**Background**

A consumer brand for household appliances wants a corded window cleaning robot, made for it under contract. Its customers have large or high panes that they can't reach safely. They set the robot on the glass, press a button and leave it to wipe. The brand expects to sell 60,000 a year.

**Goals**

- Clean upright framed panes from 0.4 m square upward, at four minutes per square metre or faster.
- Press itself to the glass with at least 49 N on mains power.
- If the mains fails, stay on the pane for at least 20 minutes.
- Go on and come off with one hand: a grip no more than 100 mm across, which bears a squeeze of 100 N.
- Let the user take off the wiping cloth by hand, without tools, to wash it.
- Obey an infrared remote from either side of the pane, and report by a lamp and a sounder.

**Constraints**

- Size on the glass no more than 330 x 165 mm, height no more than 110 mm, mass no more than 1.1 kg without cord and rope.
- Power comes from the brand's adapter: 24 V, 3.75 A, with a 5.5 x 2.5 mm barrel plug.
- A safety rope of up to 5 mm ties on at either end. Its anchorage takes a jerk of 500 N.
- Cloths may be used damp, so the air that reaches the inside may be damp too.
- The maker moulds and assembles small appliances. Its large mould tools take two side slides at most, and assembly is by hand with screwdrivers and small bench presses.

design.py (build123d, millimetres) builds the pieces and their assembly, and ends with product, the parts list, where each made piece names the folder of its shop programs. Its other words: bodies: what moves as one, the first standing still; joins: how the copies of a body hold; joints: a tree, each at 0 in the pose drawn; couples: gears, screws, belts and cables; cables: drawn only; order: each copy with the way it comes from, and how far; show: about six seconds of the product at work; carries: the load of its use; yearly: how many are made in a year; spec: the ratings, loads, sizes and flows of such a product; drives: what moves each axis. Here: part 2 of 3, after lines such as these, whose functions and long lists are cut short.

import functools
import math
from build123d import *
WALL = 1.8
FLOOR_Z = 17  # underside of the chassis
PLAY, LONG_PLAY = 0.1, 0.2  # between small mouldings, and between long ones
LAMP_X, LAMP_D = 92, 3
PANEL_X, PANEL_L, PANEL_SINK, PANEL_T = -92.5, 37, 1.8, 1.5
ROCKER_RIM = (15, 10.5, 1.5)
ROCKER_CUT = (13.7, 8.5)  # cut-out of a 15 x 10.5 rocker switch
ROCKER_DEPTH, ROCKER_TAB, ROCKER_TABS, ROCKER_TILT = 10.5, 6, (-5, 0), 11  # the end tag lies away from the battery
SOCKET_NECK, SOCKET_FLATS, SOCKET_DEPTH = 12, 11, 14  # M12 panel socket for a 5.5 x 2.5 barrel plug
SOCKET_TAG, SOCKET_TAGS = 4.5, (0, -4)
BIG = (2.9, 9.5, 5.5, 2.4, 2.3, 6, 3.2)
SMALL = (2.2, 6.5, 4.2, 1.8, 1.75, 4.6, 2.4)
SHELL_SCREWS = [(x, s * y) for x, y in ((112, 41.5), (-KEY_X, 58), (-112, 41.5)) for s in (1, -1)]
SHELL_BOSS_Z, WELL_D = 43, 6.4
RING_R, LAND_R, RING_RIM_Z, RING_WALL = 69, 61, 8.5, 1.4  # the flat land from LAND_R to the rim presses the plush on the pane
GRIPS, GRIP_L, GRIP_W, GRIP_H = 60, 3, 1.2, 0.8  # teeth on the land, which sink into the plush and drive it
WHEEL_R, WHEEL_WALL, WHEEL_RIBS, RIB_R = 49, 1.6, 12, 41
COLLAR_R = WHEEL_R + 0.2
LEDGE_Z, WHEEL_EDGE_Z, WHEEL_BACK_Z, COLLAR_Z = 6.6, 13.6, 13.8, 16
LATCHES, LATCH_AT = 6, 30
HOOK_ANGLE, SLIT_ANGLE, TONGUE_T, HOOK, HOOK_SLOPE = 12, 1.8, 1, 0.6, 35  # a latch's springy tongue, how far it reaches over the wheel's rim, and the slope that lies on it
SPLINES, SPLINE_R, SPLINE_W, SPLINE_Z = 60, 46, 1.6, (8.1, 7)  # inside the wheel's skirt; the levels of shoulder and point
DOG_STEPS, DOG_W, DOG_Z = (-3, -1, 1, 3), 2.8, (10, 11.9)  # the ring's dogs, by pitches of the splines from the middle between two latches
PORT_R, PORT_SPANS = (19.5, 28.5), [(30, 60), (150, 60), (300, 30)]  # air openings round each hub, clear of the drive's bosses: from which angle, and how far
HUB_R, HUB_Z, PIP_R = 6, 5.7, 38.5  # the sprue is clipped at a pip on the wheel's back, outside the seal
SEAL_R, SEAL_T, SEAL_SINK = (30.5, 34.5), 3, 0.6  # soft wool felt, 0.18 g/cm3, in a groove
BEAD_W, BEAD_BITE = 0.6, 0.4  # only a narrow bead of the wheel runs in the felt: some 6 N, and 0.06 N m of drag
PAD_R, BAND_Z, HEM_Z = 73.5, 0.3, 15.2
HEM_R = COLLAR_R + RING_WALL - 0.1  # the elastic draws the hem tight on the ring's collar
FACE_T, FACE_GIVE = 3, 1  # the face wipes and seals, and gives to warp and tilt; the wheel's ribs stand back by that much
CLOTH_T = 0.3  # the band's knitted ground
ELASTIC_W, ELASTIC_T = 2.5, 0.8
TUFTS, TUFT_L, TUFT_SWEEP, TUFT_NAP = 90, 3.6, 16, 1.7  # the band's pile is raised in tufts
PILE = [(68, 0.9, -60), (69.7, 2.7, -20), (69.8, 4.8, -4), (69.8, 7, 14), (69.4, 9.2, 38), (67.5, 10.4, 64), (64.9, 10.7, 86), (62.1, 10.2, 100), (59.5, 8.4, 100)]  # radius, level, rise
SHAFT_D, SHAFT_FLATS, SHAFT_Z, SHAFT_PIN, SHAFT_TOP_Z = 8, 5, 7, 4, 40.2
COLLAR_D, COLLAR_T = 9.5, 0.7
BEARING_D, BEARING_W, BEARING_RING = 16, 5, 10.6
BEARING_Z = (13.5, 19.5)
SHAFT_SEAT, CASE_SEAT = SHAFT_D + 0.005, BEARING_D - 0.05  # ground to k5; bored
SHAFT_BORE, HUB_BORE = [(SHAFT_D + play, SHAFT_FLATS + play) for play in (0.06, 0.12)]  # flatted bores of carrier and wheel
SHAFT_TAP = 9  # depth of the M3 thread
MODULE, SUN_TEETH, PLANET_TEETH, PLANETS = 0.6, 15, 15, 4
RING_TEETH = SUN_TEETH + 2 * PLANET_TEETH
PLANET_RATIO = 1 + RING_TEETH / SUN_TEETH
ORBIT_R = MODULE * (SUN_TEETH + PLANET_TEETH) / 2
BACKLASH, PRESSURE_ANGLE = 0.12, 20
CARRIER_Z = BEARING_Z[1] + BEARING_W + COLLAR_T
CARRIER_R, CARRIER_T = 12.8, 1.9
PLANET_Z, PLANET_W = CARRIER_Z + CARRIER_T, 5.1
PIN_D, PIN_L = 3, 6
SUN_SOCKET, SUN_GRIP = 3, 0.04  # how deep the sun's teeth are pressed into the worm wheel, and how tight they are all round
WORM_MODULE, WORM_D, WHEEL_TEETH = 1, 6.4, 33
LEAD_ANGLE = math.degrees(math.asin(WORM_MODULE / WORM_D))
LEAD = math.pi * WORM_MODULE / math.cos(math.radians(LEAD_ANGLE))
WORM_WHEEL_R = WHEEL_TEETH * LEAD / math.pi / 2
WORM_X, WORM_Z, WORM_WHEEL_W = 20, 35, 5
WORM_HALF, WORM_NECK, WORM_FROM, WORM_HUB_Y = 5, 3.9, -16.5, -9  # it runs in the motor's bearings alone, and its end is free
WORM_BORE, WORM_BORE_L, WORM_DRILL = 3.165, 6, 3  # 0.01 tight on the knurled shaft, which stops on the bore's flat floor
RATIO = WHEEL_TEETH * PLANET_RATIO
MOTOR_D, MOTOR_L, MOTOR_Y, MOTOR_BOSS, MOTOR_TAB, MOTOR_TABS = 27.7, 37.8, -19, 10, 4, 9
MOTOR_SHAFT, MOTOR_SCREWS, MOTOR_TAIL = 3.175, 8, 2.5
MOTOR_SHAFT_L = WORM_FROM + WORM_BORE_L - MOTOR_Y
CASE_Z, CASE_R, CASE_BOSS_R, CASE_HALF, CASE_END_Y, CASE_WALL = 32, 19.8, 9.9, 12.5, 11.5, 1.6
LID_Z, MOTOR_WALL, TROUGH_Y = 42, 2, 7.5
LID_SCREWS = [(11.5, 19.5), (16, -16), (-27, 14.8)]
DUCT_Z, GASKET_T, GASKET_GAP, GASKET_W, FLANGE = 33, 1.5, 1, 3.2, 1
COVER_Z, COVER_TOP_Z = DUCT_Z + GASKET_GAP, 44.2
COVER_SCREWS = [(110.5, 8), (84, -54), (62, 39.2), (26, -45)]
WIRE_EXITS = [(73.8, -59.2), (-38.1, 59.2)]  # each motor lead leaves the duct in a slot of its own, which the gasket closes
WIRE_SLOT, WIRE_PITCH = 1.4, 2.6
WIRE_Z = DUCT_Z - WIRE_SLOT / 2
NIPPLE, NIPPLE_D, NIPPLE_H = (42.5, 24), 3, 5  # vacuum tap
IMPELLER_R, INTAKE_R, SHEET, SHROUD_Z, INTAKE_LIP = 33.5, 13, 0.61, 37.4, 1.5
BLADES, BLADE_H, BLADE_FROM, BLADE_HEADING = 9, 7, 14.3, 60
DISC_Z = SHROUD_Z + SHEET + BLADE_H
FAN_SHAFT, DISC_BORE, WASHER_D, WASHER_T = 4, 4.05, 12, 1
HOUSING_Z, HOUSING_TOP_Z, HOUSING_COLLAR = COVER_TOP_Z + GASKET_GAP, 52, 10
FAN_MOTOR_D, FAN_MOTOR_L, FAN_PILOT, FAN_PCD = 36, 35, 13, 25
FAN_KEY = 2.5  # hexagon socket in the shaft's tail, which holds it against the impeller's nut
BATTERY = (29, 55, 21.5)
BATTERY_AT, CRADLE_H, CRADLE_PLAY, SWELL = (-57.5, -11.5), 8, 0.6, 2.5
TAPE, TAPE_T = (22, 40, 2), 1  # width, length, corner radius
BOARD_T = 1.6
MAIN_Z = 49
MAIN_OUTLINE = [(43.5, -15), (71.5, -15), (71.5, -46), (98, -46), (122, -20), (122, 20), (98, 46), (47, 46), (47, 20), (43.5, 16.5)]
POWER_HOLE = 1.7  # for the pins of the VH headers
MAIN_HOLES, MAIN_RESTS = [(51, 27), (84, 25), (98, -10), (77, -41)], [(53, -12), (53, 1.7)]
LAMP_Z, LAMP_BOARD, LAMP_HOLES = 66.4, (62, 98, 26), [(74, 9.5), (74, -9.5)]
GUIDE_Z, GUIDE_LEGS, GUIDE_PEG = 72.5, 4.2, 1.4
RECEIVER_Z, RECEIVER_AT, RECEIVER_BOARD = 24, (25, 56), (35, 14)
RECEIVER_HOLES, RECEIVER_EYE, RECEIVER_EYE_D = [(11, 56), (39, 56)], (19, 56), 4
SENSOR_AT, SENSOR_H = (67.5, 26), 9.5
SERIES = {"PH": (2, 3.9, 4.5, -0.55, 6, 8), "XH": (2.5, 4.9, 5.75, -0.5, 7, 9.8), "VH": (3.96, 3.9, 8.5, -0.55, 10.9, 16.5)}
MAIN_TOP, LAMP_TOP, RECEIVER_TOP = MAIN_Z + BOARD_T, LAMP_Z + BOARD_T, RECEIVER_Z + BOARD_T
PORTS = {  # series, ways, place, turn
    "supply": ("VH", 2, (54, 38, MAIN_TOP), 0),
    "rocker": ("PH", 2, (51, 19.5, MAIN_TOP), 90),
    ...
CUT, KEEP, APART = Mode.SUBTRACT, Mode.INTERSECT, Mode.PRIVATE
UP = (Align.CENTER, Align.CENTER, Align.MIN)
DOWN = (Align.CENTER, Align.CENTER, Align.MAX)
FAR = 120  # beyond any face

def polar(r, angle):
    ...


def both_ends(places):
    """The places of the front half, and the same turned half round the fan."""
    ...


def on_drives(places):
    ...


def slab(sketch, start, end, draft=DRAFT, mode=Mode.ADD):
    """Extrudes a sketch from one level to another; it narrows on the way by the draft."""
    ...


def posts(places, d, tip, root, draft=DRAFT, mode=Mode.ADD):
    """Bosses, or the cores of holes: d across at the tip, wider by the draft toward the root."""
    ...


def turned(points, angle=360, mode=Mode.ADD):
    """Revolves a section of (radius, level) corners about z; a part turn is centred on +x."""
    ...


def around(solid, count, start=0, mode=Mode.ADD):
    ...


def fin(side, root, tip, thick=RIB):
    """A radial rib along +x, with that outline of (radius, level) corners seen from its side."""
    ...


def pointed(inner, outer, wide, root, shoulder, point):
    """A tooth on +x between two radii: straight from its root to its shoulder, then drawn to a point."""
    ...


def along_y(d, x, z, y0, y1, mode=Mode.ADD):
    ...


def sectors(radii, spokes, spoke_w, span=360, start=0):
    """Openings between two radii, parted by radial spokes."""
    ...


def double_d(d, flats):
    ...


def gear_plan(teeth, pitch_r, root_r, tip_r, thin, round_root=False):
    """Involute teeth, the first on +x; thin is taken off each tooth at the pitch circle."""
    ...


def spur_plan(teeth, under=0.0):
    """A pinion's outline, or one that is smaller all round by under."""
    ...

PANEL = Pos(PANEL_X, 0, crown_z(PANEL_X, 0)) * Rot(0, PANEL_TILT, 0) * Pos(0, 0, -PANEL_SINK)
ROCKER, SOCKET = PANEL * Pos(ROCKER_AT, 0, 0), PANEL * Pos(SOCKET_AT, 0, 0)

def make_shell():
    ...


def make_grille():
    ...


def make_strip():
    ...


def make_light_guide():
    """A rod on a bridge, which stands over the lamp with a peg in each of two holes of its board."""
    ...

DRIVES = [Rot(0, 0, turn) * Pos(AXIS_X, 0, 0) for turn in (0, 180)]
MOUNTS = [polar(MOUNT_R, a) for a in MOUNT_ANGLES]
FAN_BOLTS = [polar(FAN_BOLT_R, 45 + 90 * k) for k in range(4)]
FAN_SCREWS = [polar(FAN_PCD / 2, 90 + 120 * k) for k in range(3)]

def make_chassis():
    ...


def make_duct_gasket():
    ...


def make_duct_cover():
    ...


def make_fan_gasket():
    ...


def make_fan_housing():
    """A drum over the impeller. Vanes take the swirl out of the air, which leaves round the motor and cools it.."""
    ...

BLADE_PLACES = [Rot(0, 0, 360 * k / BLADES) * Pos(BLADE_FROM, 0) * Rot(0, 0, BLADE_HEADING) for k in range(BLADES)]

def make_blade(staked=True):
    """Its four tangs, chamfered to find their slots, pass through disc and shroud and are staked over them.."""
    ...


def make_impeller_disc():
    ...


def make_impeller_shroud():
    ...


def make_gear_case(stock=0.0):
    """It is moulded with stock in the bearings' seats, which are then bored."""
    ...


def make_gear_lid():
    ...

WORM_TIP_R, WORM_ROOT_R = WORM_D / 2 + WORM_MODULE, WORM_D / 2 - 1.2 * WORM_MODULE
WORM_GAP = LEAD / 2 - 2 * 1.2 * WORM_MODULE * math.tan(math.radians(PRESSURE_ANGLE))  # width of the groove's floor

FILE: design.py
def make_worm():
    """One right-hand start, and a stout hub beyond a neck in which the tool starts; its axis is z, and its groove passes +x at z = 0."""
    neck_r, over = WORM_NECK / 2, WORM_TIP_R + 0.2
    flare = WORM_GAP / 2 + (over - WORM_ROOT_R) * math.tan(math.radians(PRESSURE_ANGLE))
    with BuildPart() as groove:
        with BuildSketch(Plane.XZ):
            Polygon((WORM_ROOT_R, -WORM_GAP / 2), (over, -flare), (over, flare), (WORM_ROOT_R, WORM_GAP / 2), align=None)
        sweep(path=Edge.make_helix(LEAD, LEAD, WORM_D / 2), is_frenet=True)
    with BuildPart() as worm:
        turned([(0, WORM_FROM), (WORM_TIP_R - 0.3, WORM_FROM), (WORM_TIP_R, WORM_FROM + 0.3), (WORM_TIP_R, WORM_HUB_Y), (neck_r, WORM_HUB_Y), (neck_r, -WORM_HALF),
                (WORM_TIP_R, -WORM_HALF), (WORM_TIP_R, WORM_HALF), (0, WORM_HALF)])
        for k in range(-2, 2):
            add(Pos(0, 0, k * LEAD) * groove.part, mode=CUT)
        floor, bore_r = WORM_FROM + WORM_BORE_L, WORM_BORE / 2
        turned([(0, WORM_FROM), (bore_r + 0.3, WORM_FROM), (bore_r, WORM_FROM + 0.3), (bore_r, floor - 0.6), (WORM_DRILL / 2, floor - 0.6), (WORM_DRILL / 2, floor), (0, floor)], mode=CUT)
    return worm.part


def make_worm_wheel(hobbed=True):
    """It is moulded with a plain rim and a toothed socket for the sun, and hobbed; z = 0 is its middle."""
    half, tip_r, root_r = WORM_WHEEL_W / 2, WORM_WHEEL_R + WORM_MODULE, WORM_WHEEL_R - 1.25 * WORM_MODULE
    twist, hub_r = math.degrees(WORM_WHEEL_W * math.tan(math.radians(LEAD_ANGLE)) / WORM_WHEEL_R), MODULE * (SUN_TEETH / 2 + 1) + 2
    with BuildPart() as wheel:
        if hobbed:
            teeth = Pos(0, 0, -half) * Rot(0, 0, -twist / 2) * gear_plan(WHEEL_TEETH, WORM_WHEEL_R, root_r, tip_r, BACKLASH / 2).faces()[0]
            add(Solid.extrude_linear_with_rotation(teeth, (0, 0, 0), (0, 0, WORM_WHEEL_W), twist))
        else:
            Cylinder(tip_r, WORM_WHEEL_W)
        turned([(hub_r + 0.1, 2 - half), (root_r - 1.9, 2 - half), (root_r - 1.8, half + 1), (hub_r, half + 1)], mode=CUT)
        posts([(0, 0)], 7, half + 0.4, 0)
        slab(Rot(0, 0, 180) * spur_plan(SUN_TEETH, SUN_GRIP), -half, SUN_SOCKET - half, 0, CUT)
        posts([(0, 0)], 2 * hub_r - 4, 0.4 - half, -half, 30, CUT)
        posts([(0, 0)], SHAFT_PIN + 0.2, -half, half + 1, 0, CUT)
    return wheel.part


SUN_W = WORM_Z - WORM_WHEEL_W / 2 + SUN_SOCKET - PLANET_Z


def pinion(teeth, wide, pin):
    with BuildPart() as gear:
        extrude(spur_plan(teeth), wide)
        Cylinder(pin / 2 + PLAY, wide, align=UP, mode=CUT)
        chamfer(gear.edges().filter_by(GeomType.CIRCLE).filter_by(lambda e: e.is_closed), 0.3)
    return gear.part


def make_sun():
    return pinion(SUN_TEETH, SUN_W, SHAFT_PIN)


def make_planet():
    return pinion(PLANET_TEETH, PLANET_W, PIN_D)


PLANET_ANGLES = [360 * k / PLANETS for k in range(PLANETS)]
PIN_HOLE = PIN_D - 0.02


def make_carrier():
    with BuildPart() as carrier:
        with BuildSketch():
            Circle(CARRIER_R)
            add(double_d(*SHAFT_BORE), mode=CUT)
            with PolarLocations(ORBIT_R, PLANETS):
                Circle(PIN_HOLE / 2, mode=CUT)
        extrude(amount=CARRIER_T)
    return carrier.part


def make_output_shaft():
    """Flats at the lower end drive the wheel, flats above the collar take the carrier; the sun turns on the pin."""
    r, seat_r, pin_r, collar_z = SHAFT_D / 2, SHAFT_SEAT / 2, SHAFT_PIN / 2, CARRIER_Z - COLLAR_T
    with BuildPart() as shaft:
        turned([(0, SHAFT_Z), (seat_r - 0.4, SHAFT_Z), (seat_r, SHAFT_Z + 0.4), (seat_r, collar_z), (COLLAR_D / 2, collar_z), (COLLAR_D / 2, CARRIER_Z), (r, CARRIER_Z),
                (r, PLANET_Z - 0.3), (r - 0.3, PLANET_Z), (pin_r, PLANET_Z), (pin_r, SHAFT_TOP_Z - 0.4), (pin_r - 0.4, SHAFT_TOP_Z), (0, SHAFT_TOP_Z)])
        for start, end in ((SHAFT_Z, BEARING_Z[0]), (CARRIER_Z, PLANET_Z)):
            with Locations(*[(0, s * (SHAFT_FLATS / 2 + r), start) for s in (1, -1)]):
                Box(2 * SHAFT_D, SHAFT_D, end - start, align=UP, mode=CUT)
        turned([(0, SHAFT_Z), (1.5, SHAFT_Z), (1.5, SHAFT_Z + SHAFT_TAP), (1.25, SHAFT_Z + SHAFT_TAP), (1.25, SHAFT_Z + SHAFT_TAP + 2), (0, SHAFT_Z + SHAFT_TAP + 2.75)], mode=CUT)
    return shaft.part


# ---------------------------------------------------------------- wheel, ring and cloth

def make_wheel():
    """An open dish with twelve ribs behind the cloth. Pointed splines in its skirt drive the ring, which finds them at any angle."""
    inner, dish_z, back = WHEEL_R - WHEEL_WALL, BEARING_Z[0] - 0.6, WHEEL_BACK_Z - WHEEL_WALL
    eye_r, mouth_r, nose_z, tip_z = PORT_R[0] - 1.5, PORT_R[1] + 0.5, BEARING_Z[0] - 0.2, FACE_T + FACE_GIVE
    bead_r, bead_z = sum(SEAL_R) / 2, FLOOR_Z + SEAL_SINK - SEAL_T + BEAD_BITE
    rib = fin([(HUB_R - 1, HUB_Z + 0.3), (RIB_R - 4, tip_z), (RIB_R, tip_z), (RIB_R + 1, WHEEL_EDGE_Z - 3), (inner + 0.5, WHEEL_EDGE_Z - 3), (inner + 0.5, WHEEL_EDGE_Z - 0.5),
               (RIB_R, back + 0.5), (mouth_r + 0.5, back + 0.5), (eye_r - 0.5, dish_z - 0.5), (HUB_R - 1, dish_z - 0.5)], WHEEL_BACK_Z, tip_z)
    with BuildPart() as wheel:
        turned([(0, HUB_Z), (HUB_R - 0.1, HUB_Z), (HUB_R, dish_z - WHEEL_WALL), (eye_r, dish_z - WHEEL_WALL), (eye_r, dish_z),
                (BEARING_RING / 2 - 0.1, dish_z), (BEARING_RING / 2 - 0.1, nose_z), (0, nose_z)])
        turned([(mouth_r, back), (inner, back), (inner + 0.1, LEDGE_Z), (WHEEL_R - 0.5, LEDGE_Z), (WHEEL_R - 0.07, LEDGE_Z + 0.8),
                (WHEEL_R, WHEEL_EDGE_Z), (RIB_R, WHEEL_BACK_Z), (mouth_r, WHEEL_BACK_Z)])
        turned([(bead_r - BEAD_W, WHEEL_BACK_Z), (bead_r + BEAD_W, WHEEL_BACK_Z), (bead_r + BEAD_W / 2, bead_z), (bead_r - BEAD_W / 2, bead_z)])
        posts([(PIP_R, 0)], 3, bead_z, WHEEL_BACK_Z)
        around(rib, WHEEL_RIBS, 180 / WHEEL_RIBS)
        around(pointed(SPLINE_R, inner + 0.5, SPLINE_W, back + 0.5, *SPLINE_Z), SPLINES, 180 / SPLINES)
        slab(double_d(*HUB_BORE), SHAFT_Z, nose_z, 0, CUT)
        slab(double_d(SHAFT_D + 0.9, SHAFT_FLATS + 0.9), nose_z, nose_z - 0.5, 35, CUT)
        posts([(0, 0)], 3.3, HUB_Z, SHAFT_Z, 0, CUT)
    return wheel.part


NOSE_Z = WHEEL_EDGE_Z + HOOK * math.tan(math.radians(HOOK_SLOPE))  # of a hook


def make_cloth_ring():
    """A shallow cone with a broad land, which spreads the cloth and presses it on the pane. Six tongues of its collar hook over the wheel's rim."""
    outer, under, deck, root = COLLAR_R + RING_WALL, LEDGE_Z - RING_WALL, FACE_T + RING_WALL, LEDGE_Z + 0.2
    hook_r, ledge_r, between = WHEEL_R - HOOK, SPLINE_R - 0.8, LATCH_AT + 180 / LATCHES
    rib = fin([(outer - 0.5, LEDGE_Z - 0.5), (LAND_R, deck - 0.5), (RING_R - 0.7, deck - 0.5), (RING_R - 0.7, RING_RIM_Z - 0.3), (outer - 0.5, RING_RIM_Z)], FACE_T, RING_RIM_Z, 0.9)
    with BuildPart() as ring:
        turned([(COLLAR_R, under), (outer, under), (LAND_R, FACE_T), (RING_R - 0.5, FACE_T), (RING_R, FACE_T + 0.5), (RING_R - 0.1, RING_RIM_Z), (RING_R - 1.3, RING_RIM_Z),
                (RING_R - RING_WALL, deck), (LAND_R, deck), (outer, LEDGE_Z), (outer - 0.12, COLLAR_Z), (COLLAR_R + 0.5, COLLAR_Z), (COLLAR_R + 0.1, COLLAR_Z - 0.8)])
        # a slit on each side frees the tongue, which is thinner than the collar: it bends by 2.4 %
        slit = fin([(hook_r, root), (outer + 1, root), (outer + 1, COLLAR_Z), (hook_r, COLLAR_Z)], COLLAR_Z, root, math.radians(SLIT_ANGLE) * COLLAR_R)
        for s in (1, -1):
            around(slit, LATCHES, LATCH_AT + s * (HOOK_ANGLE + SLIT_ANGLE + 0.4) / 2, CUT)
        back = turned([(outer + 0.1, root), (outer + 1, root), (outer + 1, COLLAR_Z), (COLLAR_R + TONGUE_T - 0.03, COLLAR_Z), (COLLAR_R + TONGUE_T + 0.06, root + 0.4)], HOOK_ANGLE + SLIT_ANGLE, APART)
        around(back, LATCHES, LATCH_AT, CUT)
        # the wheel's skirt bears on a ledge, which is left open under each hook for the steel that forms it; the fan makes up for this small leak
        ledge = turned([(ledge_r, under), (COLLAR_R + 0.5, under), (COLLAR_R + 0.5, LEDGE_Z), (ledge_r, LEDGE_Z)], 360 / LATCHES - HOOK_ANGLE - 2, APART)
        around(ledge, LATCHES, between)
        dog = pointed(SPLINE_R - 0.3, WHEEL_R - WHEEL_WALL - 0.3, DOG_W, LEDGE_Z - 0.5, *DOG_Z)
        for step in DOG_STEPS:
            around(dog, LATCHES, between + step * 360 / SPLINES)
        # the hook lies on the rim with a slope, so that a hand can peel the ring off
        hook = turned([(WHEEL_R + 0.5, WHEEL_EDGE_Z - 0.5 * math.tan(math.radians(HOOK_SLOPE))), (hook_r, NOSE_Z), (hook_r, NOSE_Z + 0.3), (WHEEL_R + 0.75, COLLAR_Z)], HOOK_ANGLE, APART)
        around(hook, LATCHES, LATCH_AT)
        for step in (-1, 0, 1):
            around(rib, LATCHES, between + step * 90 / LATCHES)
        around(pointed(LAND_R + 0.3, LAND_R + 0.3 + GRIP_L, GRIP_W, FACE_T + 0.5, FACE_T, FACE_T - GRIP_H), GRIPS)
    return ring.part


# The band's inside, from the face's edge round the ring's rim to the hem
CLOTH_LINE = [(RING_R, -FACE_T), (RING_R, RING_RIM_Z + 0.2), (HEM_R + 1.2, RING_RIM_Z + 0.2), (HEM_R, RING_RIM_Z + 1.4), (HEM_R, HEM_Z)]


def pile(grow=0.0):
    """A disc whose rim is a lattice of diamonds, each drawn out to a tuft; their length and sweep vary from one to the next."""
    def knot(row, k, out=0.0, more=0.0):
        r, z, rise = PILE[row]
        out += grow * (TUFT_NAP if 0 < row < last else 1)
        level, up = polar(out, rise)
        aside = out * math.tan(math.radians(TUFT_SWEEP)) + more
        return Vector(*polar(r + level, (k + row / 2) * 360 / TUFTS + math.degrees(aside / r)), z + up)

    last, facets = len(PILE) - 1, []
    for k in range(TUFTS):
        facets += [(knot(0, k), knot(0, k + 1), knot(1, k)), (knot(last, k + 1), knot(last, k), knot(last - 1, k + 1))]
        for row in range(1, last):
            longer, further = (5 * k + 3 * row) % 7 / 6, (7 * k * k + 3 * k + 5 * row) % 11 / 10
            tip = knot(row, k + 0.5, TUFT_L * (0.65 + 0.35 * longer), 1.6 * (further - 0.5))
            corners = [knot(row, k), knot(row - 1, k + 1), knot(row, k + 1), knot(row + 1, k)]
            facets += [(a, b, tip) for a, b in zip(corners, corners[1:] + corners)]
    facets += [[knot(0, -k) for k in range(TUFTS)], [knot(last, k) for k in range(TUFTS)]]
    return Solid(Shell([Face(Wire.make_polygon(corners)) for corners in facets]))


def make_cloth():
    """The band of microfibre round the face, drawn over the ring's rim and gathered on its back in a hem."""
    inside = [(0, -FACE_T), *CLOTH_LINE, (0, HEM_Z)]
    with BuildPart() as cloth:
        with BuildSketch(Plane.XZ):
            Polygon(*inside, align=None)
            offset(amount=CLOTH_T, kind=Kind.INTERSECTION)
            with Locations((0, BAND_Z)):
                Rectangle(FAR, HEM_Z - BAND_Z, align=Align.MIN, mode=KEEP)
        revolve(axis=Axis.Z)
        add(pile(CLOTH_T))
        turned(inside, mode=CUT)
        add(pile(), mode=CUT)
    return cloth.part


def make_cloth_face():
    """Microfibre plush, pile toward the glass.."""
    with BuildPart() as face:
        Cylinder(RING_R, FACE_T, align=UP)
    return face.part


def make_wheel_seal():
    with BuildPart() as seal:
        Cylinder(SEAL_R[1], SEAL_T, align=UP)
        Cylinder(SEAL_R[0], SEAL_T, align=UP, mode=CUT)
    return seal.part


# ---------------------------------------------------------------- boards and battery tape

def make_main_board():
    with BuildPart() as board:
        with BuildSketch() as plan:
            Polygon(*MAIN_OUTLINE, align=None)
            fillet(plan.vertices(), 2)
            with Locations(*MAIN_HOLES):
                Circle(SMALL[6] / 2, mode=CUT)
            for series, ways, at, turn in PORTS.values():
                if series == "VH":
                    with Locations(Location(at[:2], turn)), GridLocations(SERIES[series][0], 0, ways, 1):
                        Circle(POWER_HOLE / 2, mode=CUT)
        extrude(amount=BOARD_T)
    return board.part


def make_lamp_board():
    start, end, wide = LAMP_BOARD
    with BuildPart() as board:
        with BuildSketch():
            with Locations(((start + end) / 2, 0)):
                RectangleRounded(end - start, wide, 2)
            with Locations(*LAMP_HOLES):
                Circle(SMALL[6] / 2, mode=CUT)
            with Locations((LAMP_X, GUIDE_LEGS), (LAMP_X, -GUIDE_LEGS)):
                Circle(GUIDE_PEG / 2 + PLAY, mode=CUT)
        extrude(amount=BOARD_T)
    return board.part


def make_receiver_board():
    with BuildPart() as board:
        with BuildSketch():
            with Locations(RECEIVER_AT):
                RectangleRounded(*RECEIVER_BOARD, 2)
            with Locations(*RECEIVER_HOLES):
                Circle(SMALL[6] / 2, mode=CUT)
        extrude(amount=BOARD_T)
    return board.part


def make_battery_tape():
    with BuildPart() as tape:
        with BuildSketch():
            RectangleRounded(*TAPE)
        extrude(amount=TAPE_T)
    return tape.part


# ---------------------------------------------------------------- bought parts

def make_screw(d, long, head, high, tip):
    """Pan head with a cross recess; tip is the length of its point."""
    with BuildPart() as screw:
        point_r = 0.1 * d if tip > 1 else d / 2 - tip
        turned([(0, -long), (point_r, -long), (d / 2, tip - long), (d / 2, 0), (head / 2, 0), (head / 2, 0.55 * high), (0.32 * head, high), (0, high)])
        with BuildSketch(Plane.XY.offset(high)):
            Rectangle(0.52 * head, 0.12 * head)
            Rectangle(0.12 * head, 0.52 * head)
        extrude(amount=-0.55 * high, mode=CUT)
    return screw.part


def make_ring(bore, outside, high, edge=0.0):
    with BuildPart() as ring:
        Cylinder(outside / 2, high, align=UP)
        if edge:
            chamfer(ring.edges().filter_by(GeomType.CIRCLE), edge)
        if bore:
            Cylinder(bore / 2, high, align=UP, mode=CUT)
    return ring.part


def make_lock_nut():
    with BuildPart() as nut:
        with BuildSketch():
            RegularPolygon(3.5, 6, major_radius=False)
        extrude(amount=3.2)
        Cylinder(3.3, 5, align=UP)
        Cylinder(FAN_SHAFT / 2, 5, align=UP, mode=CUT)
    return nut.part


def make_drive_motor():
    """Its face lies on z = 0, the can below."""
    r, cap = MOTOR_D / 2, 5.5
    with BuildPart() as motor:
        Cylinder(r, MOTOR_L - cap, align=DOWN)
        fillet(motor.edges().group_by(Axis.Z)[-1], 0.9)
        Cylinder(r - 0.5, MOTOR_L, align=DOWN)
        Cylinder(MOTOR_BOSS / 2, 2, align=UP)
        Cylinder(MOTOR_BOSS / 2, MOTOR_L + MOTOR_TAIL, align=DOWN)
        Cylinder(MOTOR_SHAFT / 2 + 0.02, FAR, mode=CUT)
        for s in (1, -1):
            with Locations((s * MOTOR_TABS, 0, -MOTOR_L)):
                Box(0.4, 2.8, MOTOR_TAB, align=DOWN)
            with Locations((s * MOTOR_SCREWS, 0, 0)):
                Cylinder(1.25, 4, align=DOWN, mode=CUT)
    return motor.part


def make_drive_motor_shaft():
    """Its tail stands out of the rear boss, for the press's anvil."""
    r, tail = MOTOR_SHAFT / 2, -MOTOR_L - MOTOR_TAIL - 0.3
    with BuildPart() as shaft:
        turned([(0, tail), (r, tail), (r, MOTOR_SHAFT_L - 1), (r - 0.3, MOTOR_SHAFT_L), (0, MOTOR_SHAFT_L)])
    return shaft.part


def make_fan_motor():
    """Stator, bearings and driver in their can; its face lies on z = 0, the can above."""
    with BuildPart() as motor:
        Cylinder(FAN_MOTOR_D / 2, FAN_MOTOR_L, align=UP)
        fillet(motor.edges().filter_by(GeomType.CIRCLE), 1)
        posts([(0, 0)], FAN_PILOT, -2, FAN_MOTOR_L + 2, 0)
        posts([(0, 0)], 6.04, -2, FAN_MOTOR_L + 2, 0, CUT)
        posts([(0, 0)], 16, 7, FAN_MOTOR_L - 9, 0, CUT)
        posts(FAN_SCREWS, 3, 0, 5.5, 0, CUT)
        slab(sectors((10, 14), 4, 6), FAN_MOTOR_L, FAN_MOTOR_L - 2, 0, CUT)
    return motor.part


FAN_SHOULDER = DISC_Z + SHEET + WASHER_T - HOUSING_TOP_Z
FAN_SHAFT_END = DISC_Z - WASHER_T - 6.5 - HOUSING_TOP_Z


def make_fan_rotor():
    with BuildPart() as rotor:
        posts([(0, 0)], 6, FAN_SHOULDER, FAN_MOTOR_L + 2, 0)
        posts([(0, 0)], 15.4, 7.1, FAN_MOTOR_L - 9.1, 0)
        posts([(0, 0)], FAN_SHAFT, FAN_SHAFT_END, FAN_SHOULDER, 0)
        chamfer(rotor.edges().group_by(Axis.Z)[0], 0.4)
        with BuildSketch(Plane.XY.offset(FAN_MOTOR_L + 2)):
            RegularPolygon(FAN_KEY / 2, 6, major_radius=False)
        extrude(amount=-3, mode=CUT)
    return rotor.part


def make_battery():
    with BuildPart() as pack:
        Box(*BATTERY, align=UP)
        fillet(pack.edges(), 3)
    return pack.part


def make_rocker_housing():
    (long, wide, rim), (cut_l, cut_w) = ROCKER_RIM, ROCKER_CUT
    with BuildPart() as housing:
        Box(long, wide, rim, align=UP)
        fillet(housing.edges().filter_by(Axis.Z), 1)
        chamfer(housing.faces().sort_by(Axis.Z)[-1].edges(), 0.5)
        Box(cut_l - 0.3, cut_w - 0.2, ROCKER_DEPTH, align=DOWN)
        with BuildSketch(Plane.XZ):  # snap wedges
            end = cut_l / 2 - 0.3
            Polygon((end, -0.8), (end + 0.75, -2.4), (end, -6.8), align=None)
            mirror(about=Plane.YZ)
        extrude(amount=1.9, both=True)
        with Locations((0, 0, -4)):
            Box(cut_l - 2.5, cut_w - 1.7, long, align=UP, mode=CUT)
        along_y(1.3, 0, rim / 2, 0.4 - cut_w / 2, cut_w / 2 - 0.4, CUT)
        with Locations(*[(x, 0, -ROCKER_DEPTH) for x in ROCKER_TABS]):
            Box(0.8, 2.8, ROCKER_TAB, align=DOWN)
    return housing.part


def make_rocker():
    """Level, about its pivot."""
    r, low = ROCKER_CUT[0] / 2 - 1.4, ROCKER_RIM[2] / 2 + 0.3
    high = low + r * math.tan(math.radians(ROCKER_TILT))
    with BuildPart() as rocker:
        with BuildSketch(Plane.XZ):
            Circle(r)
            Polygon((0, low), (-r, high), (-r, -2), (r, -2), (r, high), align=None, mode=KEEP)
        extrude(amount=ROCKER_CUT[1] / 2 - 1, both=True)
        along_y(1.2, 0, 0, 0.45 - ROCKER_CUT[1] / 2, ROCKER_CUT[1] / 2 - 0.45)
    return rocker.part


def make_socket():
    with BuildPart() as body:
        extrude(double_d(SOCKET_NECK, SOCKET_FLATS), -SOCKET_DEPTH)
        Cylinder(6.9, 2, align=UP)
        chamfer(body.edges().group_by(Axis.Z)[-1], 0.5)
        posts([(0, 0)], 6.3, -8, 2, 0, CUT)
    return body.part


def make_socket_contacts():
    with BuildPart() as metal:
        posts([(0, 0)], 2.45, -8, 1, 0)
        fillet(metal.edges().group_by(Axis.Z)[-1], 0.7)
        with Locations(*[(0, y, -SOCKET_DEPTH) for y in SOCKET_TAGS]):
            Box(2.2, 0.4, SOCKET_TAG, align=DOWN)
    return metal.part


def make_socket_nut():
    with BuildPart() as nut:
        with BuildSketch():
            RegularPolygon(7, 6, major_radius=False, rotation=30)
            Circle(SOCKET_NECK / 2, mode=CUT)
        extrude(amount=-4.3)
    return nut.part


def make_pressure_sensor():
    with BuildPart() as sensor:
        Box(7, 7, 3.5, align=UP)
        Box(10, 6, 0.4, align=UP)
        posts([(0, 0)], NIPPLE_D, SENSOR_H, 3.5, 0)
        posts([(0, 0)], 1, SENSOR_H, 3.5, 0, CUT)
    return sensor.part


def connector_body(series, ways, inset, start, end, key, mode=Mode.ADD):
    pitch, more, wide, shift = SERIES[series][:4]
    with Locations((0, shift, start)):
        Box(pitch * (ways - 1) + more - 2 * inset, wide - 2 * inset, end - start, align=UP, mode=mode)
    if key:
        with Locations((0, shift + wide / 4, start + 1)):
            Box(key, wide / 2, end - start - 1, align=UP, mode=mode)


def make_header(series, ways):
    """A shroud with a key slot in one wall."""
    high = SERIES[series][4]
    with BuildPart() as header:
        connector_body(series, ways, 0, 0, high, 0)
        connector_body(series, ways, 0.6, 1.6, high, 1.6, CUT)
    return header.part


def make_plug(series, ways):
    high, top = SERIES[series][4:]
    with BuildPart() as plug:
        connector_body(series, ways, 0.59, 1.6, high, 1.5)
        connector_body(series, ways, 0.1, high + 0.1, top, 0)
        connector_body(series, ways, 0.59, high, top, 0)
    return plug.part


# ---------------------------------------------------------------- assembly

ALONG_WORM = Pos(-WORM_X, 0, WORM_Z) * Rot(-90, 0, 0)  # z along the worm, from its middle
FROM_BELOW = Rot(180, 0, 0)
ROCKER_PIVOT = ROCKER * Pos(0, 0, ROCKER_RIM[2] / 2)


def port(name):
    return Pos(*PORTS[name][2]) * Rot(0, 0, PORTS[name][3])


def ports(series, ways):
    return [port(name) for name in PORTS if PORTS[name][:2] == (series, ways)]


if __name__ == "__main__":
    big_screw, small_screw = make_screw(*BIG[:4], 2.3), make_screw(*SMALL[:4], 1.75)
    wheel_screw, fan_screw, motor_screw = make_screw(3, 8, 5.6, 2.4, 0.35), make_screw(3, 6, 5.6, 2.4, 0.35), make_screw(2.5, 5, 5, 2.1, 0.3)
    inner_ring, outer_ring = make_ring(SHAFT_D, BEARING_RING, BEARING_W), make_ring(BEARING_RING + 0.1, BEARING_D, BEARING_W, 0.3)
    pin, washer = make_ring(0, PIN_D, PIN_L, 0.3), make_ring(4.3, WASHER_D, WASHER_T)
    grille, case, lid, worm, worm_wheel, planet = make_grille(), make_gear_case(), make_gear_lid(), make_worm(), make_worm_wheel(), make_planet()
    carrier, shaft, wheel, ring, cloth, seal = make_carrier(), make_output_shaft(), make_wheel(), make_cloth_ring(), make_cloth(), make_wheel_seal()
    motor, motor_shaft, sun, blade, face = make_drive_motor(), make_drive_motor_shaft(), make_sun(), make_blade(), make_cloth_face()
    elastic = make_ring(2 * (HEM_R + CLOTH_T), 2 * (HEM_R + CLOTH_T + ELASTIC_T), ELASTIC_W)
    headers = {size[:2]: make_header(*size[:2]) for size in PORTS.values()}
    plugs = {size: make_plug(*size) for size in headers}
    assembly = Compound(children=[
        Pos(0, 0, 0) * make_chassis(),  # Chassis-1
        Pos(0, 0, 0) * make_shell(),  # Shell-1
        *[Rot(0, 0, turn) * grille for turn in (0, 180)],  # Grille
        Pos(0, 0, 0) * make_strip(),  # Strip-1
        Pos(LAMP_X, 0, LAMP_TOP) * make_light_guide(),  # Light guide-1
        ROCKER * make_rocker_housing(),  # Switch housing-1
        ROCKER_PIVOT * Rot(0, -ROCKER_TILT, 0) * make_rocker(),  # Switch rocker-1
        SOCKET * make_socket(),  # Socket-1
        SOCKET * make_socket_contacts(),  # Socket contacts-1
        SOCKET * Pos(0, 0, -PANEL_T) * make_socket_nut(),  # Socket nut-1
        Pos(0, 0, COVER_Z - GASKET_T) * make_duct_gasket(),  # Duct gasket-1
        Pos(0, 0, 0) * make_duct_cover(),  # Duct cover-1
        Pos(0, 0, HOUSING_Z - GASKET_T) * make_fan_gasket(),  # Fan gasket-1
        Pos(0, 0, 0) * make_fan_housing(),  # Fan housing-1
        Pos(0, 0, HOUSING_TOP_Z) * make_fan_motor(),  # Fan motor-1
        Pos(0, 0, HOUSING_TOP_Z) * make_fan_rotor(),  # Fan rotor-1
        Pos(0, 0, DISC_Z) * make_impeller_disc(),  # Impeller disc-1
        Pos(0, 0, SHROUD_Z) * make_impeller_shroud(),  # Impeller shroud-1
        *[Pos(0, 0, SHROUD_Z + SHEET) * place * blade for place in BLADE_PLACES],  # Blade
        *[Pos(0, 0, z) * washer for z in (DISC_Z + SHEET, DISC_Z - WASHER_T)],  # Impeller washer
        Pos(0, 0, DISC_Z - WASHER_T) * FROM_BELOW * make_lock_nut(),  # Impeller nut-1
        *[Pos(x, y, HOUSING_TOP_Z - WALL) * FROM_BELOW * fan_screw for x, y in FAN_SCREWS],  # Fan motor screw
        *[drive * case for drive in DRIVES],  # Gear case
        *[drive * lid for drive in DRIVES],  # Gear lid
        *[drive * ALONG_WORM * Pos(0, 0, MOTOR_Y) * motor for drive in DRIVES],  # Drive motor
        *[drive * ALONG_WORM * Pos(0, 0, MOTOR_Y) * motor_shaft for drive in DRIVES],  # Drive motor shaft
        *[drive * ALONG_WORM * Pos(s * MOTOR_SCREWS, 0, MOTOR_Y + MOTOR_WALL) * motor_screw for drive in DRIVES for s in (1, -1)],  # Drive motor screw
        *[drive * ALONG_WORM * worm for drive in DRIVES],  # Worm
        *[drive * Pos(0, 0, WORM_Z) * Rot(0, 0, 180) * worm_wheel for drive in DRIVES],  # Worm wheel
        *[drive * Pos(0, 0, PLANET_Z) * sun for drive in DRIVES],  # Sun
        *[drive * Pos(*polar(ORBIT_R, a), PLANET_Z) * Rot(0, 0, a * (1 - RING_TEETH / PLANET_TEETH)) * planet for drive in DRIVES for a in PLANET_ANGLES],  # Planet
        *[drive * Pos(*polar(ORBIT_R, a), CARRIER_Z) * pin for drive in DRIVES for a in PLANET_ANGLES],  # Planet pin
        *[drive * Pos(0, 0, CARRIER_Z) * carrier for drive in DRIVES],  # Carrier
        *[drive * shaft for drive in DRIVES],  # Output shaft
        *[drive * Pos(0, 0, z) * inner_ring for drive in DRIVES for z in BEARING_Z],  # Bearing inner ring
        *[drive * Pos(0, 0, z) * outer_ring for drive in DRIVES for z in BEARING_Z],  # Bearing outer ring
        *[drive * Pos(0, 0, FLOOR_Z + SEAL_SINK - SEAL_T) * seal for drive in DRIVES],  # Wheel seal
        *[drive * wheel for drive in DRIVES],  # Wheel
        *[drive * Pos(0, 0, HUB_Z) * FROM_BELOW * wheel_screw for drive in DRIVES],  # Wheel screw
        *[drive * ring for drive in DRIVES],  # Cloth ring
        *[drive * cloth for drive in DRIVES],  # Cloth
        *[drive * face for drive in DRIVES],  # Cloth face
        *[drive * Pos(0, 0, HEM_Z - ELASTIC_W) * elastic for drive in DRIVES],  # Hem elastic

        Pos(*BATTERY_AT, COVER_TOP_Z) * make_battery_tape(),  # Battery tape-1
        Pos(*BATTERY_AT, COVER_TOP_Z + TAPE_T) * make_battery(),  # Battery-1
        Pos(0, 0, MAIN_Z) * make_main_board(),  # Main board-1
        Pos(0, 0, LAMP_Z) * make_lamp_board(),  # Lamp board-1
        Pos(0, 0, RECEIVER_Z) * make_receiver_board(),  # Receiver board-1
        Pos(*SENSOR_AT, MAIN_TOP) * make_pressure_sensor(),  # Pressure sensor-1
        *[place * headers["VH", 2] for place in ports("VH", 2)],  # Header VH2
        *[place * headers["VH", 3] for place in ports("VH", 3)],  # Header VH3
        *[place * headers["VH", 4] for place in ports("VH", 4)],  # Header VH4
        *[place * headers["XH", 2] for place in ports("XH", 2)],  # Header XH2
        *[place * headers["PH", 2] for place in ports("PH", 2)],  # Header PH2
        *[place * headers["PH", 3] for place in ports("PH", 3)],  # Header PH3
        *[place * headers["PH", 6] for place in ports("PH", 6)],  # Header PH6
        *[place * plugs["VH", 2] for place in ports("VH", 2)],  # Plug VH2
        *[place * plugs["VH", 3] for place in ports("VH", 3)],  # Plug VH3
        *[place * plugs["VH", 4] for place in ports("VH", 4)],  # Plug VH4
        *[place * plugs["XH", 2] for place in ports("XH", 2)],  # Plug XH2
        *[place * plugs["PH", 2] for place in ports("PH", 2)],  # Plug PH2
        *[place * plugs["PH", 3] for place in ports("PH", 3)],  # Plug PH3
        *[place * plugs["PH", 6] for place in ports("PH", 6)],  # Plug PH6
        *[Pos(x, y, CASE_Z) * big_screw for x, y in on_drives(MOUNTS)],  # Drive screw
        *[Pos(x, y, COVER_Z + WALL) * big_screw for x, y in both_ends(COVER_SCREWS)],  # Cover screw
        *[Pos(x, y, HOUSING_Z + WALL) * big_screw for x, y in FAN_BOLTS],  # Fan screw
        *[Pos(x, y, SHELL_BOSS_Z - WALL) * FROM_BELOW * big_screw for x, y in SHELL_SCREWS],  # Shell screw
        *[Pos(x, y, CASE_Z + WALL) * small_screw for x, y in on_drives(LID_SCREWS)],  # Lid screw
        *[Pos(x, y, MAIN_TOP) * small_screw for x, y in MAIN_HOLES],  # Board screw
        *[Pos(x, y, RECEIVER_TOP) * small_screw for x, y in RECEIVER_HOLES],  # Board screw
        *[Pos(x, y, LAMP_Z) * FROM_BELOW * small_screw for x, y in LAMP_HOLES],  # Board screw
    ])


# ---------------------------------------------------------------- product

def made(folder, material, finish, **more):
    return {"folder": folder, "material": material, "finish": finish, **more}


def bought(name, material, finish, grams, **more):
    return {"bought": name, "material": material, "finish": finish, "grams": grams, **more}


def thread(male, d, pitch, x, y, start, end):
    return {"male": male, "d": d, "pitch": pitch, "from": [x, y, start], "to": [x, y, end]}


def copies(piece, first, count=1):
    return [f"{piece}-{k}" for k in range(first, first + count)]


def share(piece, n, count):
    """The copies of a piece that belong to drive n, 1 in front and 2 behind."""
    return copies(piece, (n - 1) * count + 1, count)


def spot(place, *local):
    return (place * Pos(*local)).position


def heading(place, *local):
    return spot(place, *local) - place.position


def put(names, way=None, travel=30):
    return {"put": [names] if isinstance(names, str) else names, **({"from": list(way), "travel": travel} if way else {})}


def connector(kind, name):
    """The copy of the header or plug at a port."""
    series, ways = PORTS[name][:2]
    return f"{kind} {series}{ways}-{[p for p in PORTS if PORTS[p][:2] == (series, ways)].index(name) + 1}"


def pins(name):
    """Where the wires leave a plug, upward."""
    series, ways = PORTS[name][:2]
    return [(spot(port(name), (k - (ways - 1) / 2) * SERIES[series][0], SERIES[series][3], SERIES[series][5]), Vector(0, 0, 1)) for k in range(ways)]


def loom(d, colours, starts, route, ends):
    """Wires side by side along a route; starts and ends are (point, the way that the wire leaves it)."""
    line = [Vector(p) for p in (sum((p for p, _ in starts), Vector()) / len(starts), *route, sum((p for p, _ in ends), Vector()) / len(ends))]
    ways = [((b - a).normalized() + (c - b).normalized()).normalized() for a, b, c in zip(line, line[1:], line[2:])]
    across, side = [], starts[-1][0] - starts[0][0] if len(starts) > 1 else Vector(0, 1, 0)
    for way in ways:
        side = (side - way * side.dot(way)).normalized()
        across.append(side)
    wires = []
    for k, (colour, (start, out), (end, back)) in enumerate(zip(colours, starts, ends)):
        shift = (k - (len(colours) - 1) / 2) * d * 1.05
        points = [(start, out), *[(p + side * shift, way) for p, side, way in zip(line[1:], across, ways)], (end, -back)]
        wires.append({"d": d, "finish": f"{colour} plastic", "through": [["frame", [round(v, 2) for v in p], [round(v, 3) for v in way]] for p, way in points]})
    return wires


def motor_lead(colour, n, tab, inside, side, outside, end):
    """From a terminal of drive n's motor, through its slot on that side of the exit, to its plug."""
    start = spot(DRIVES[n - 1], tab * MOTOR_TABS - WORM_X, MOTOR_Y - MOTOR_L - MOTOR_TAB / 2, WORM_Z - 1.4)
    x, y = WIRE_EXITS[n - 1]
    slot = [(x + along, y + side * WIRE_PITCH / 2, WIRE_Z) for along in (-3, 0, 3)]
    return loom(1.3, [colour], [(start, Vector(0.6, 0, -0.8))], [*inside, *slot, *[(u, v + side * 0.7, z) for u, v, z in outside]], [end])


ABOVE, BELOW = (0, 0, 1), (0, 0, -1)
DRIVE_MOTOR = "brushed DC motor 385 with a ball bearing in front, 24 V 0.9 A, 0.018 N m, 10500 rpm free, knurled shaft 3.175"
FAN_MOTOR = "brushless DC motor 36 mm with two ball bearings and built-in driver with speed control, 12 to 24 V, 55 W, 0.025 N m at 17000 rpm, up to 20000 rpm"
ROCKER_SWITCH = "snap-in rocker switch KCD11, 15 x 10.5, 1-pole, 3 A"
DC_SOCKET = "panel power socket DC-022 for a 5.5 x 2.5 barrel plug, M12, 24 V 5 A"
WHEEL_RPM, FAN_RPM = 70, 19000
ENDS = {1: "front", 2: "rear"}

bodies = {"frame": ["Chassis-1"], "rocker": ["Switch rocker-1"],
          "fan": ["Fan rotor-1", "Impeller disc-1", "Impeller shroud-1", "Impeller nut-1", *copies("Impeller washer", 1, 2), *copies("Blade", 1, BLADES)]}
joints = [{"name": "fan", "type": "hinge", "on": "frame", "moves": "fan", "at": [0, 0, HOUSING_TOP_Z], "axis": [0, 0, -1]},
          {"name": "rocker", "type": "hinge", "on": "frame", "moves": "rocker", "at": ROCKER_PIVOT.position, "axis": [0, 1, 0], "range": [0, 2 * ROCKER_TILT],
           "holds_by": ["Switch housing-1", "Switch rocker-1"]}]
joins = [["Strip-1", "Shell-1", "glue"], ["Switch housing-1", "Shell-1", "snap"], ["Battery tape-1", "Duct cover-1", "glue"], ["Battery-1", "Battery tape-1", "glue"],
         ["Duct gasket-1", "Duct cover-1", "glue"], ["Fan gasket-1", "Fan housing-1", "glue"], ["Pressure sensor-1", "Main board-1", "solder"],
         *[[blade_copy, plate, "stake"] for blade_copy in copies("Blade", 1, BLADES) for plate in ("Impeller disc-1", "Impeller shroud-1")]]
BOARD_OF = {name: {"lamp board": "Lamp board-1", "receiver board": "Receiver board-1"}.get(name, "Main board-1") for name in PORTS}
joins += [[screw, "Fan motor-1", "glue"] for screw in copies("Fan motor screw", 1, 3)]  # pre-applied thread lock
for name in PORTS:
    joins += [[connector("Header", name), BOARD_OF[name], "solder"], [connector("Plug", name), connector("Header", name), "press"]]
couples, order = [], []
for n, end in ENDS.items():
    drive, worm_way = DRIVES[n - 1], heading(DRIVES[n - 1], 0, 1, 0)
    inner, outer, planets = share("Bearing inner ring", n, 2), share("Bearing outer ring", n, 2), share("Planet", n, PLANETS)
    bodies[f"{end} wheel"] = [f"{p}-{n}" for p in ("Output shaft", "Carrier", "Wheel", "Wheel screw", "Cloth ring", "Cloth", "Cloth face", "Hem elastic")] + inner + share("Planet pin", n, PLANETS)
    bodies[f"{end} worm wheel"], bodies[f"{end} worm"] = [f"Worm wheel-{n}", f"Sun-{n}"], [f"Drive motor shaft-{n}", f"Worm-{n}"]
    joints += [{"name": f"{end} wheel", "type": "hinge", "on": "frame", "moves": f"{end} wheel", "at": spot(drive, 0, 0, BEARING_Z[1]), "axis": ABOVE},
               {"name": f"{end} worm wheel", "type": "hinge", "on": f"{end} wheel", "moves": f"{end} worm wheel", "at": spot(drive, 0, 0, WORM_Z), "axis": ABOVE},
               {"name": f"{end} worm", "type": "hinge", "on": "frame", "moves": f"{end} worm", "at": spot(drive, -WORM_X, MOTOR_Y, WORM_Z), "axis": worm_way}]
    for k, angle in enumerate(PLANET_ANGLES):
        name = f"{end} planet {k + 1}"
        bodies[name] = [planets[k]]
        joints.append({"name": name, "type": "hinge", "on": f"{end} wheel", "moves": name, "at": spot(drive, *polar(ORBIT_R, angle), PLANET_Z + PLANET_W / 2), "axis": ABOVE})
        couples.append({"follows": name, "drive": f"{end} wheel", "ratio": -RING_TEETH / PLANET_TEETH, "between": [planets[k], f"Gear case-{n}"], "planet": True})
    couples += [{"follows": f"{end} worm wheel", "drive": f"{end} wheel", "ratio": PLANET_RATIO - 1, "between": [f"Sun-{n}", planets[0]], "planet": True},
                {"follows": f"{end} worm", "drive": f"{end} wheel", "ratio": RATIO, "between": [f"Worm-{n}", f"Worm wheel-{n}"]}]
    joins += [[f"Grille-{n}", "Shell-1", "snap"], [f"Wheel seal-{n}", "Chassis-1", "glue"], [f"Sun-{n}", f"Worm wheel-{n}", "press"],
              [f"Worm-{n}", f"Drive motor shaft-{n}", "press"], [f"Cloth ring-{n}", f"Wheel-{n}", "snap"], [f"Hem elastic-{n}", f"Cloth-{n}", "sew"], [f"Cloth face-{n}", f"Cloth-{n}", "sew"],
              [f"Wheel screw-{n}", f"Output shaft-{n}", "glue"], *[[c, f"Drive motor-{n}", "glue"] for c in share("Drive motor screw", n, 2)],  # pre-applied thread lock
              *[[c, f"Gear case-{n}", "press"] for c in outer], *[[c, f"Output shaft-{n}", "press"] for c in inner],
              *[[c, f"Carrier-{n}", "press"] for c in share("Planet pin", n, PLANETS)]]
    order += [
        # the worm is pressed home against an anvil on the shaft's tail, so no force passes the motor's bearings
        {"group": f"{end} motor", "steps": [put([f"Drive motor-{n}", f"Drive motor shaft-{n}"]), put(f"Worm-{n}", worm_way, 20)]},
        {"group": f"{end} sun", "steps": [put(f"Worm wheel-{n}"), put(f"Sun-{n}", BELOW, 10)]},
        {"group": f"{end} carrier", "steps": [put(f"Carrier-{n}"), put(share("Planet pin", n, PLANETS), ABOVE, 10)]},
        # the upper bearing goes on its shaft first and the lower one in last, by both rings, so no pressing force passes the balls; the gears are greased
        {"group": f"{end} shaft", "steps": [put(f"Output shaft-{n}"), put([inner[1], outer[1]], BELOW, 25)]},
        {"group": f"{end} drive", "steps": [
            put(f"Gear case-{n}"), put(f"@{end} motor", -worm_way, 40), put(share("Drive motor screw", n, 2), worm_way, 45),
            put(f"@{end} shaft", ABOVE, 45), put([inner[0], outer[0]], BELOW, 15), put(f"@{end} carrier", ABOVE),
            put(planets, ABOVE), {**put(f"@{end} sun", ABOVE, 20), "lead": 2 * math.pi * WORM_WHEEL_R / math.tan(math.radians(LEAD_ANGLE)), "at": drive.position},
            put(f"Gear lid-{n}", ABOVE, 20), put(share("Lid screw", n, 3), ABOVE, 20)]},
        {"group": f"{end} cloth", "steps": [put(f"Cloth-{n}"), put(f"Cloth face-{n}", BELOW, 10), put(f"Hem elastic-{n}", ABOVE, 10)]},
        {"group": f"{end} pad", "steps": [put(f"Cloth ring-{n}"), {"put": [f"@{end} cloth"], "in_place": "opened"}]}]  # stretched over the ring


def on_board(kind, board):
    return [connector(kind, name) for name in PORTS if BOARD_OF[name] == board]


PANEL_WAY = heading(PANEL, 0, 0, 1)
order += [
    {"group": "impeller", "steps": [put("Impeller disc-1"), put(copies("Blade", 1, BLADES), BELOW, 12), put("Impeller shroud-1", BELOW, 12)]},
    {"group": "fan unit", "steps": [  # a key in the shaft's tail holds it while the nut is tightened; then it is balanced
        put("Fan housing-1"), put(["Fan motor-1", "Fan rotor-1"], ABOVE, 30), put(copies("Fan motor screw", 1, 3), BELOW, 20), put("Impeller washer-1", BELOW, 15),
        put("@impeller", BELOW, 20), put("Impeller washer-2", BELOW, 15), put("Impeller nut-1", BELOW, 15), put("Fan gasket-1", BELOW, 20)]},
    {"group": "cover", "steps": [put("Duct cover-1"), put("Duct gasket-1", BELOW, 10)]},
    {"group": "main board", "steps": [put("Main board-1"), put(["Pressure sensor-1", *on_board("Header", "Main board-1")], ABOVE, 10)]},
    {"group": "lamp board", "steps": [put("Lamp board-1"), put(on_board("Header", "Lamp board-1"), ABOVE, 10), put(on_board("Plug", "Lamp board-1"), ABOVE, 10)]},
    {"group": "receiver board", "steps": [put("Receiver board-1"), put(on_board("Header", "Receiver board-1"), ABOVE, 10)]},
    {"group": "shell", "steps": [
        put("Shell-1"), put("Grille-1", (0, 1, 0), 40), put("Grille-2", (0, -1, 0), 40), put("Strip-1", ABOVE), put(["Socket-1", "Socket contacts-1"], PANEL_WAY),
        put("Socket nut-1", -PANEL_WAY), put(["Switch housing-1", "Switch rocker-1"], PANEL_WAY), put("Light guide-1", BELOW, 55), put("@lamp board", BELOW, 55),
        put(copies("Board screw", 7, 2), BELOW, 50)]},
    put("Chassis-1"), put(["@front drive"], ABOVE, 40), put(["@rear drive"], ABOVE, 40), put(copies("Drive screw", 1, 6), ABOVE),
    put("@receiver board", ABOVE), put(copies("Board screw", 5, 2), ABOVE), put(on_board("Plug", "Receiver board-1"), ABOVE),
    put("@cover", ABOVE), put(copies("Cover screw", 1, 8), ABOVE), put("@fan unit", ABOVE), put(copies("Fan screw", 1, 4), ABOVE, 50),
    put("@main board", ABOVE, 45), put(copies("Board screw", 1, 4), ABOVE, 45), put("Battery tape-1", ABOVE, 50), put("Battery-1", ABOVE, 50),
    put(on_board("Plug", "Main board-1"), ABOVE, 45), put("@shell", ABOVE, 70), put(copies("Shell screw", 1, 6), BELOW, 45),
    put(copies("Wheel seal", 1, 2), BELOW, 15), put(copies("Wheel", 1, 2), BELOW, 15), put(copies("Wheel screw", 1, 2), BELOW, 15),
    put("@front pad", BELOW, 20), put("@rear pad", BELOW, 20)]

UNDER = -heading(PANEL, 0, 0, 1)
REAR_RUN = [(-27, 57, 30.5), (-12, 49.8, 28), (2, 48.6, 28), (22, 46, 29), (45, 47, 33), (57, 48.8, 45), (61, 48.8, 58), (65, 44.5, 66.5)]
FRONT_RUN = [(82, -59.8, 34), (86.5, -59.5, 39.5), (90, -55, 47), (90, -49, 55.5), (88.5, -42.5, 64)]

# Rails: VIN, 24 V 3.75 A from the adapter, by the socket and a 5 A fuse. VBAT, 14.8 V up to 5 A from the pack, charged at 0.15 A
# whether the rocker is on or off. Two 5 A diodes join them; the rocker switches the main transistor, which feeds VM (24 V or 14.8 V, 5 A)
# to all three drives, so switching off cuts them. 3V3, 0.15 A, is stepped down from VIN or VM for the controller, sensors, lamp and buzzer.
# A capacitor between the diodes and the main transistor damps the adapter's lead when it is plugged in live.
# Fan motor: its own driver, from "fan" (VM, ground, speed, tacho). At 19000 rpm and 5 l/s of leaks the impeller takes 0.014 N m, the motor
# 35 W or 1.5 A, and 2.1 kPa hold with 55 N. Only with the pads open does it take its full 55 W; the wheels then stand.
# Without mains the wheels stand too, and the controller slows the fan to 15000 rpm: 17 W, 1.24 A and 35 N, for 31 minutes on 9.6 Wh.
# Pack, diode, transistor, VH plugs (10 A) and wires (0.5 mm2) also bear the full 55 W from a nearly empty pack, 4.6 A at 12 V.
# Wheel motors: a DRV8870 each, limited to 1.3 A, from "front motor" and "rear motor"; their shunts tell a touch on the frame.
# Fan, both wheels at their rated 0.9 A, charger and controller draw 3.5 A from the adapter. The pivot's motor runs at a quarter of full duty,
# so with both bridges at their limit it is 1.5 + 1.3 + 0.45 + 0.2 = 3.45 A. There are no brakes or encoders: a level sensor on the main board ends each swing.
# Pressure sensor: the tube from the duct. Lamp and upper eye: "lamp". Lower eye: "receiver".
# The shell's three leads are long enough to lift it by 70 and reach their plugs. Soldered tags, on motors, rocker and socket, are sleeved, and the boards varnished.
cables = [
    *loom(1.8, ["red", "black"], [(spot(SOCKET, 0, y, -SOCKET_DEPTH - SOCKET_TAG), UNDER) for y in SOCKET_TAGS],
          [(-87, 5, 49.5), (-80, 19, 50.5), (-68, 34, 53), (-54, 41, 54.5), (-38, 45, 50.5), (-18, 47.5, 49), (0, 48, 49), (20, 45, 50), (35, 36.5, 55), (41, 31, 64),
           (44, 31, 73), (50, 35, 77)], pins("supply")),
    *loom(1.1, ["white", "white"], [(spot(ROCKER, x, 1.4, -ROCKER_DEPTH - ROCKER_TAB + 2), Vector(0, 1, 0)) for x in ROCKER_TABS],
          [(-80.5, 12, 65.5), (-77, 23, 62), (-66, 31, 58), (-54, 35.5, 54.5), (-38, 39.5, 51.5), (-18, 42.5, 50), (0, 43.5, 50), (18, 40, 52.5), (31, 30, 56), (38, 21, 61),
           (42, 19, 67), (47, 19.5, 66.5)], pins("rocker")),
    *loom(1.8, ["red", "yellow", "black"], [(Vector(BATTERY_AT[0] + x, BATTERY_AT[1] + BATTERY[1] / 2, 60), Vector(0, 1, 0)) for x in (2, 0, -2)],
          [(-51, 23, 61), (-36, 27, 58.5), (-18, 35, 56.5), (0, 38.5, 56.5), (17, 35, 60), (28, 24.5, 69), (36, 14, 75), (44, 9.5, 76)], pins("battery")),
    *loom(1.8, ["red", "black", "blue", "yellow"], [(Vector(*polar(FAN_MOTOR_D / 2, a), 80), Vector(1, 0, 0)) for a in (-21, -14, -7, 0)],
          [(30, -4.5, 80), (43, -5.8, 77.5)], pins("fan")),
    *loom(0.9, ["white"] * 6, pins("lamp board"),
          [(60.5, -0.5, 81.5), (55, -4, 77), (55, -13, 71), (66, -19, 69), (85, -18.5, 64.5), (100, -18.5, 62), (107, -25, 60.5), (100, -31, 61.5), (88, -29, 64.5),
           (79.5, -27, 65.5)], pins("lamp")),
    *loom(0.9, ["white"] * 3, pins("receiver board"), [(36, 55.5, 41), (55, 54, 43), (68, 52, 49), (72, 49.5, 58), (76.5, 44.5, 64.5)], pins("receiver")),
    *motor_lead("red", 1, 1, [(66.5, -58.2, 32)], 1, FRONT_RUN, pins("front motor")[0]),
    *motor_lead("black", 1, -1, [(54, -59.5, 28.5), (64, -60.3, 31)], -1, FRONT_RUN, pins("front motor")[1]),
    *motor_lead("red", 2, -1, [], -1, REAR_RUN, pins("rear motor")[0]),
    *motor_lead("black", 2, 1, [(-54, 59.5, 28.5), (-46, 60.3, 31.2)], 1, REAR_RUN, pins("rear motor")[1]),
    # silicone tube, pushed over both nipples; it is drawn from tip to tip
    *loom(3.6, ["#d9dde0"], [(Vector(*NIPPLE, COVER_TOP_Z + NIPPLE_H), Vector(ABOVE))], [(43.2, 24, 62), (54.7, 25, 72.5)],
          [(Vector(*SENSOR_AT, MAIN_TOP + SENSOR_H), Vector(ABOVE))])]

# Gait: both wheels are driven, the same way. One wipes at full speed, so it slides aside easily, and its drag swings the body about the other.
# That pivot wheel is turned at just the rate of the swing, so its pad stands still on the glass and need not be twisted. Then they change roles.
# With 27 N on each pad at friction 0.45, the drag is 0.79 N m and the pivot can add 0.5, against 0.65 of weight and 0.1 of sliding.
SWING_RATE, STRIDE_S = 20, 1.2  # degrees a second, seconds
WIPE, SWING = round(6 * WHEEL_RPM * STRIDE_S), round(SWING_RATE * STRIDE_S)
STRIDES = [(WIPE, SWING), (WIPE - SWING, SWING - WIPE), (2 * WIPE - SWING, 2 * SWING - WIPE), (2 * (WIPE - SWING), 2 * (SWING - WIPE))]  # front and rear, seen from the body
product = {
    "name": "Two-disc window cleaning robot",
    "yearly": 60000,
    "pieces": {
        "Chassis": made("chassis", "PC-ABS", "#3a3a3c plastic"),
        "Shell": made("shell", "ABS", "#f6f6f7 plastic"),
        "Grille": made("grille", "ABS", "#8b8d91 plastic"),
        "Strip": made("strip", "PC", "#252526 plastic"),
        "Light guide": made("light_guide", "PC", "#1e90ff plastic"),
        "Duct cover": made("duct_cover", "ABS", "black plastic"),
        "Duct gasket": made("duct_gasket", "foam", "dark grey foam"),
        "Fan housing": made("fan_housing", "ABS", "black plastic"),
        "Fan gasket": made("fan_gasket", "foam", "dark grey foam"),
        "Impeller disc": made("impeller_disc", "aluminium 5052-H32", "aluminium"),
        "Impeller shroud": made("impeller_shroud", "aluminium 5052-H32", "aluminium"),
        "Blade": made("blade", "aluminium 5052-H32", "aluminium", set=True),
        "Gear case": made("gear_case", "PA6-GF30", "#2f3033 plastic"),
        "Gear lid": made("gear_lid", "PA6-GF30", "#2f3033 plastic"),
        "Worm": made("worm", "brass C360", "brass"),
        "Worm wheel": made("worm_wheel", "acetal (POM)", "white plastic"),
        "Sun": made("sun", "case-hardening steel 16MnCr5", "steel"),  # sun and planets are metal injection moulded, not pressed from powder
        "Planet": made("planet", "case-hardening steel 16MnCr5", "steel"),
        "Carrier": made("carrier", "steel C45", "steel"),
        "Output shaft": made("output_shaft", "stainless steel 303", "stainless steel", threads=[thread(False, 3, 0.5, 0, 0, SHAFT_Z, SHAFT_Z + SHAFT_TAP)]),
        "Wheel seal": made("wheel_seal", "felt", "grey felt"),
        "Wheel": made("wheel", "PBT-GF30", "#3a3a3c plastic"),  # glass-filled: the hub's flats bear 50 MPa at 2 N m
        "Cloth ring": made("cloth_ring", "PP", "#3a3a3c plastic"),
        "Cloth": made("cloth", "fabric", "#c4c0e6 fabric"),
        "Cloth face": made("cloth_face", "fabric", "#c4c0e6 fabric"),
        "Battery tape": made("battery_tape", "foam", "white foam"),
        "Main board": made("main_board", "FR4", "green"),
        "Lamp board": made("lamp_board", "FR4", "green"),
        "Receiver board": made("receiver_board", "FR4", "green"),
        "Drive motor": bought(DRIVE_MOTOR, "steel", "zinc steel", 68, threads=[thread(False, 2.5, 0.45, s * MOTOR_SCREWS, 0, 0, -4) for s in (1, -1)]),
        "Drive motor shaft": bought(DRIVE_MOTOR, "steel", "steel", 3),
        "Fan motor": bought(FAN_MOTOR, "steel", "zinc steel", 78, threads=[thread(False, 3, 0.5, x, y, 0, 5.5) for x, y in FAN_SCREWS]),
        "Fan rotor": bought(FAN_MOTOR, "steel", "steel", 24, threads=[thread(True, FAN_SHAFT, 0.7, 0, 0, FAN_SHAFT_END, DISC_Z - HOUSING_TOP_Z)]),
        "Battery": bought("lithium-ion pack 4S, 14.8 V 650 mAh, 10 C cells, 5 A continuous, with protection board (trips at 8 A), resettable fuse and thermistor", "PVC", "#1557d6 plastic", 65),
        "Switch housing": bought(ROCKER_SWITCH, "pa66", "black plastic", 1.4),
        "Switch rocker": bought(ROCKER_SWITCH, "pa66", "black plastic", 0.5),
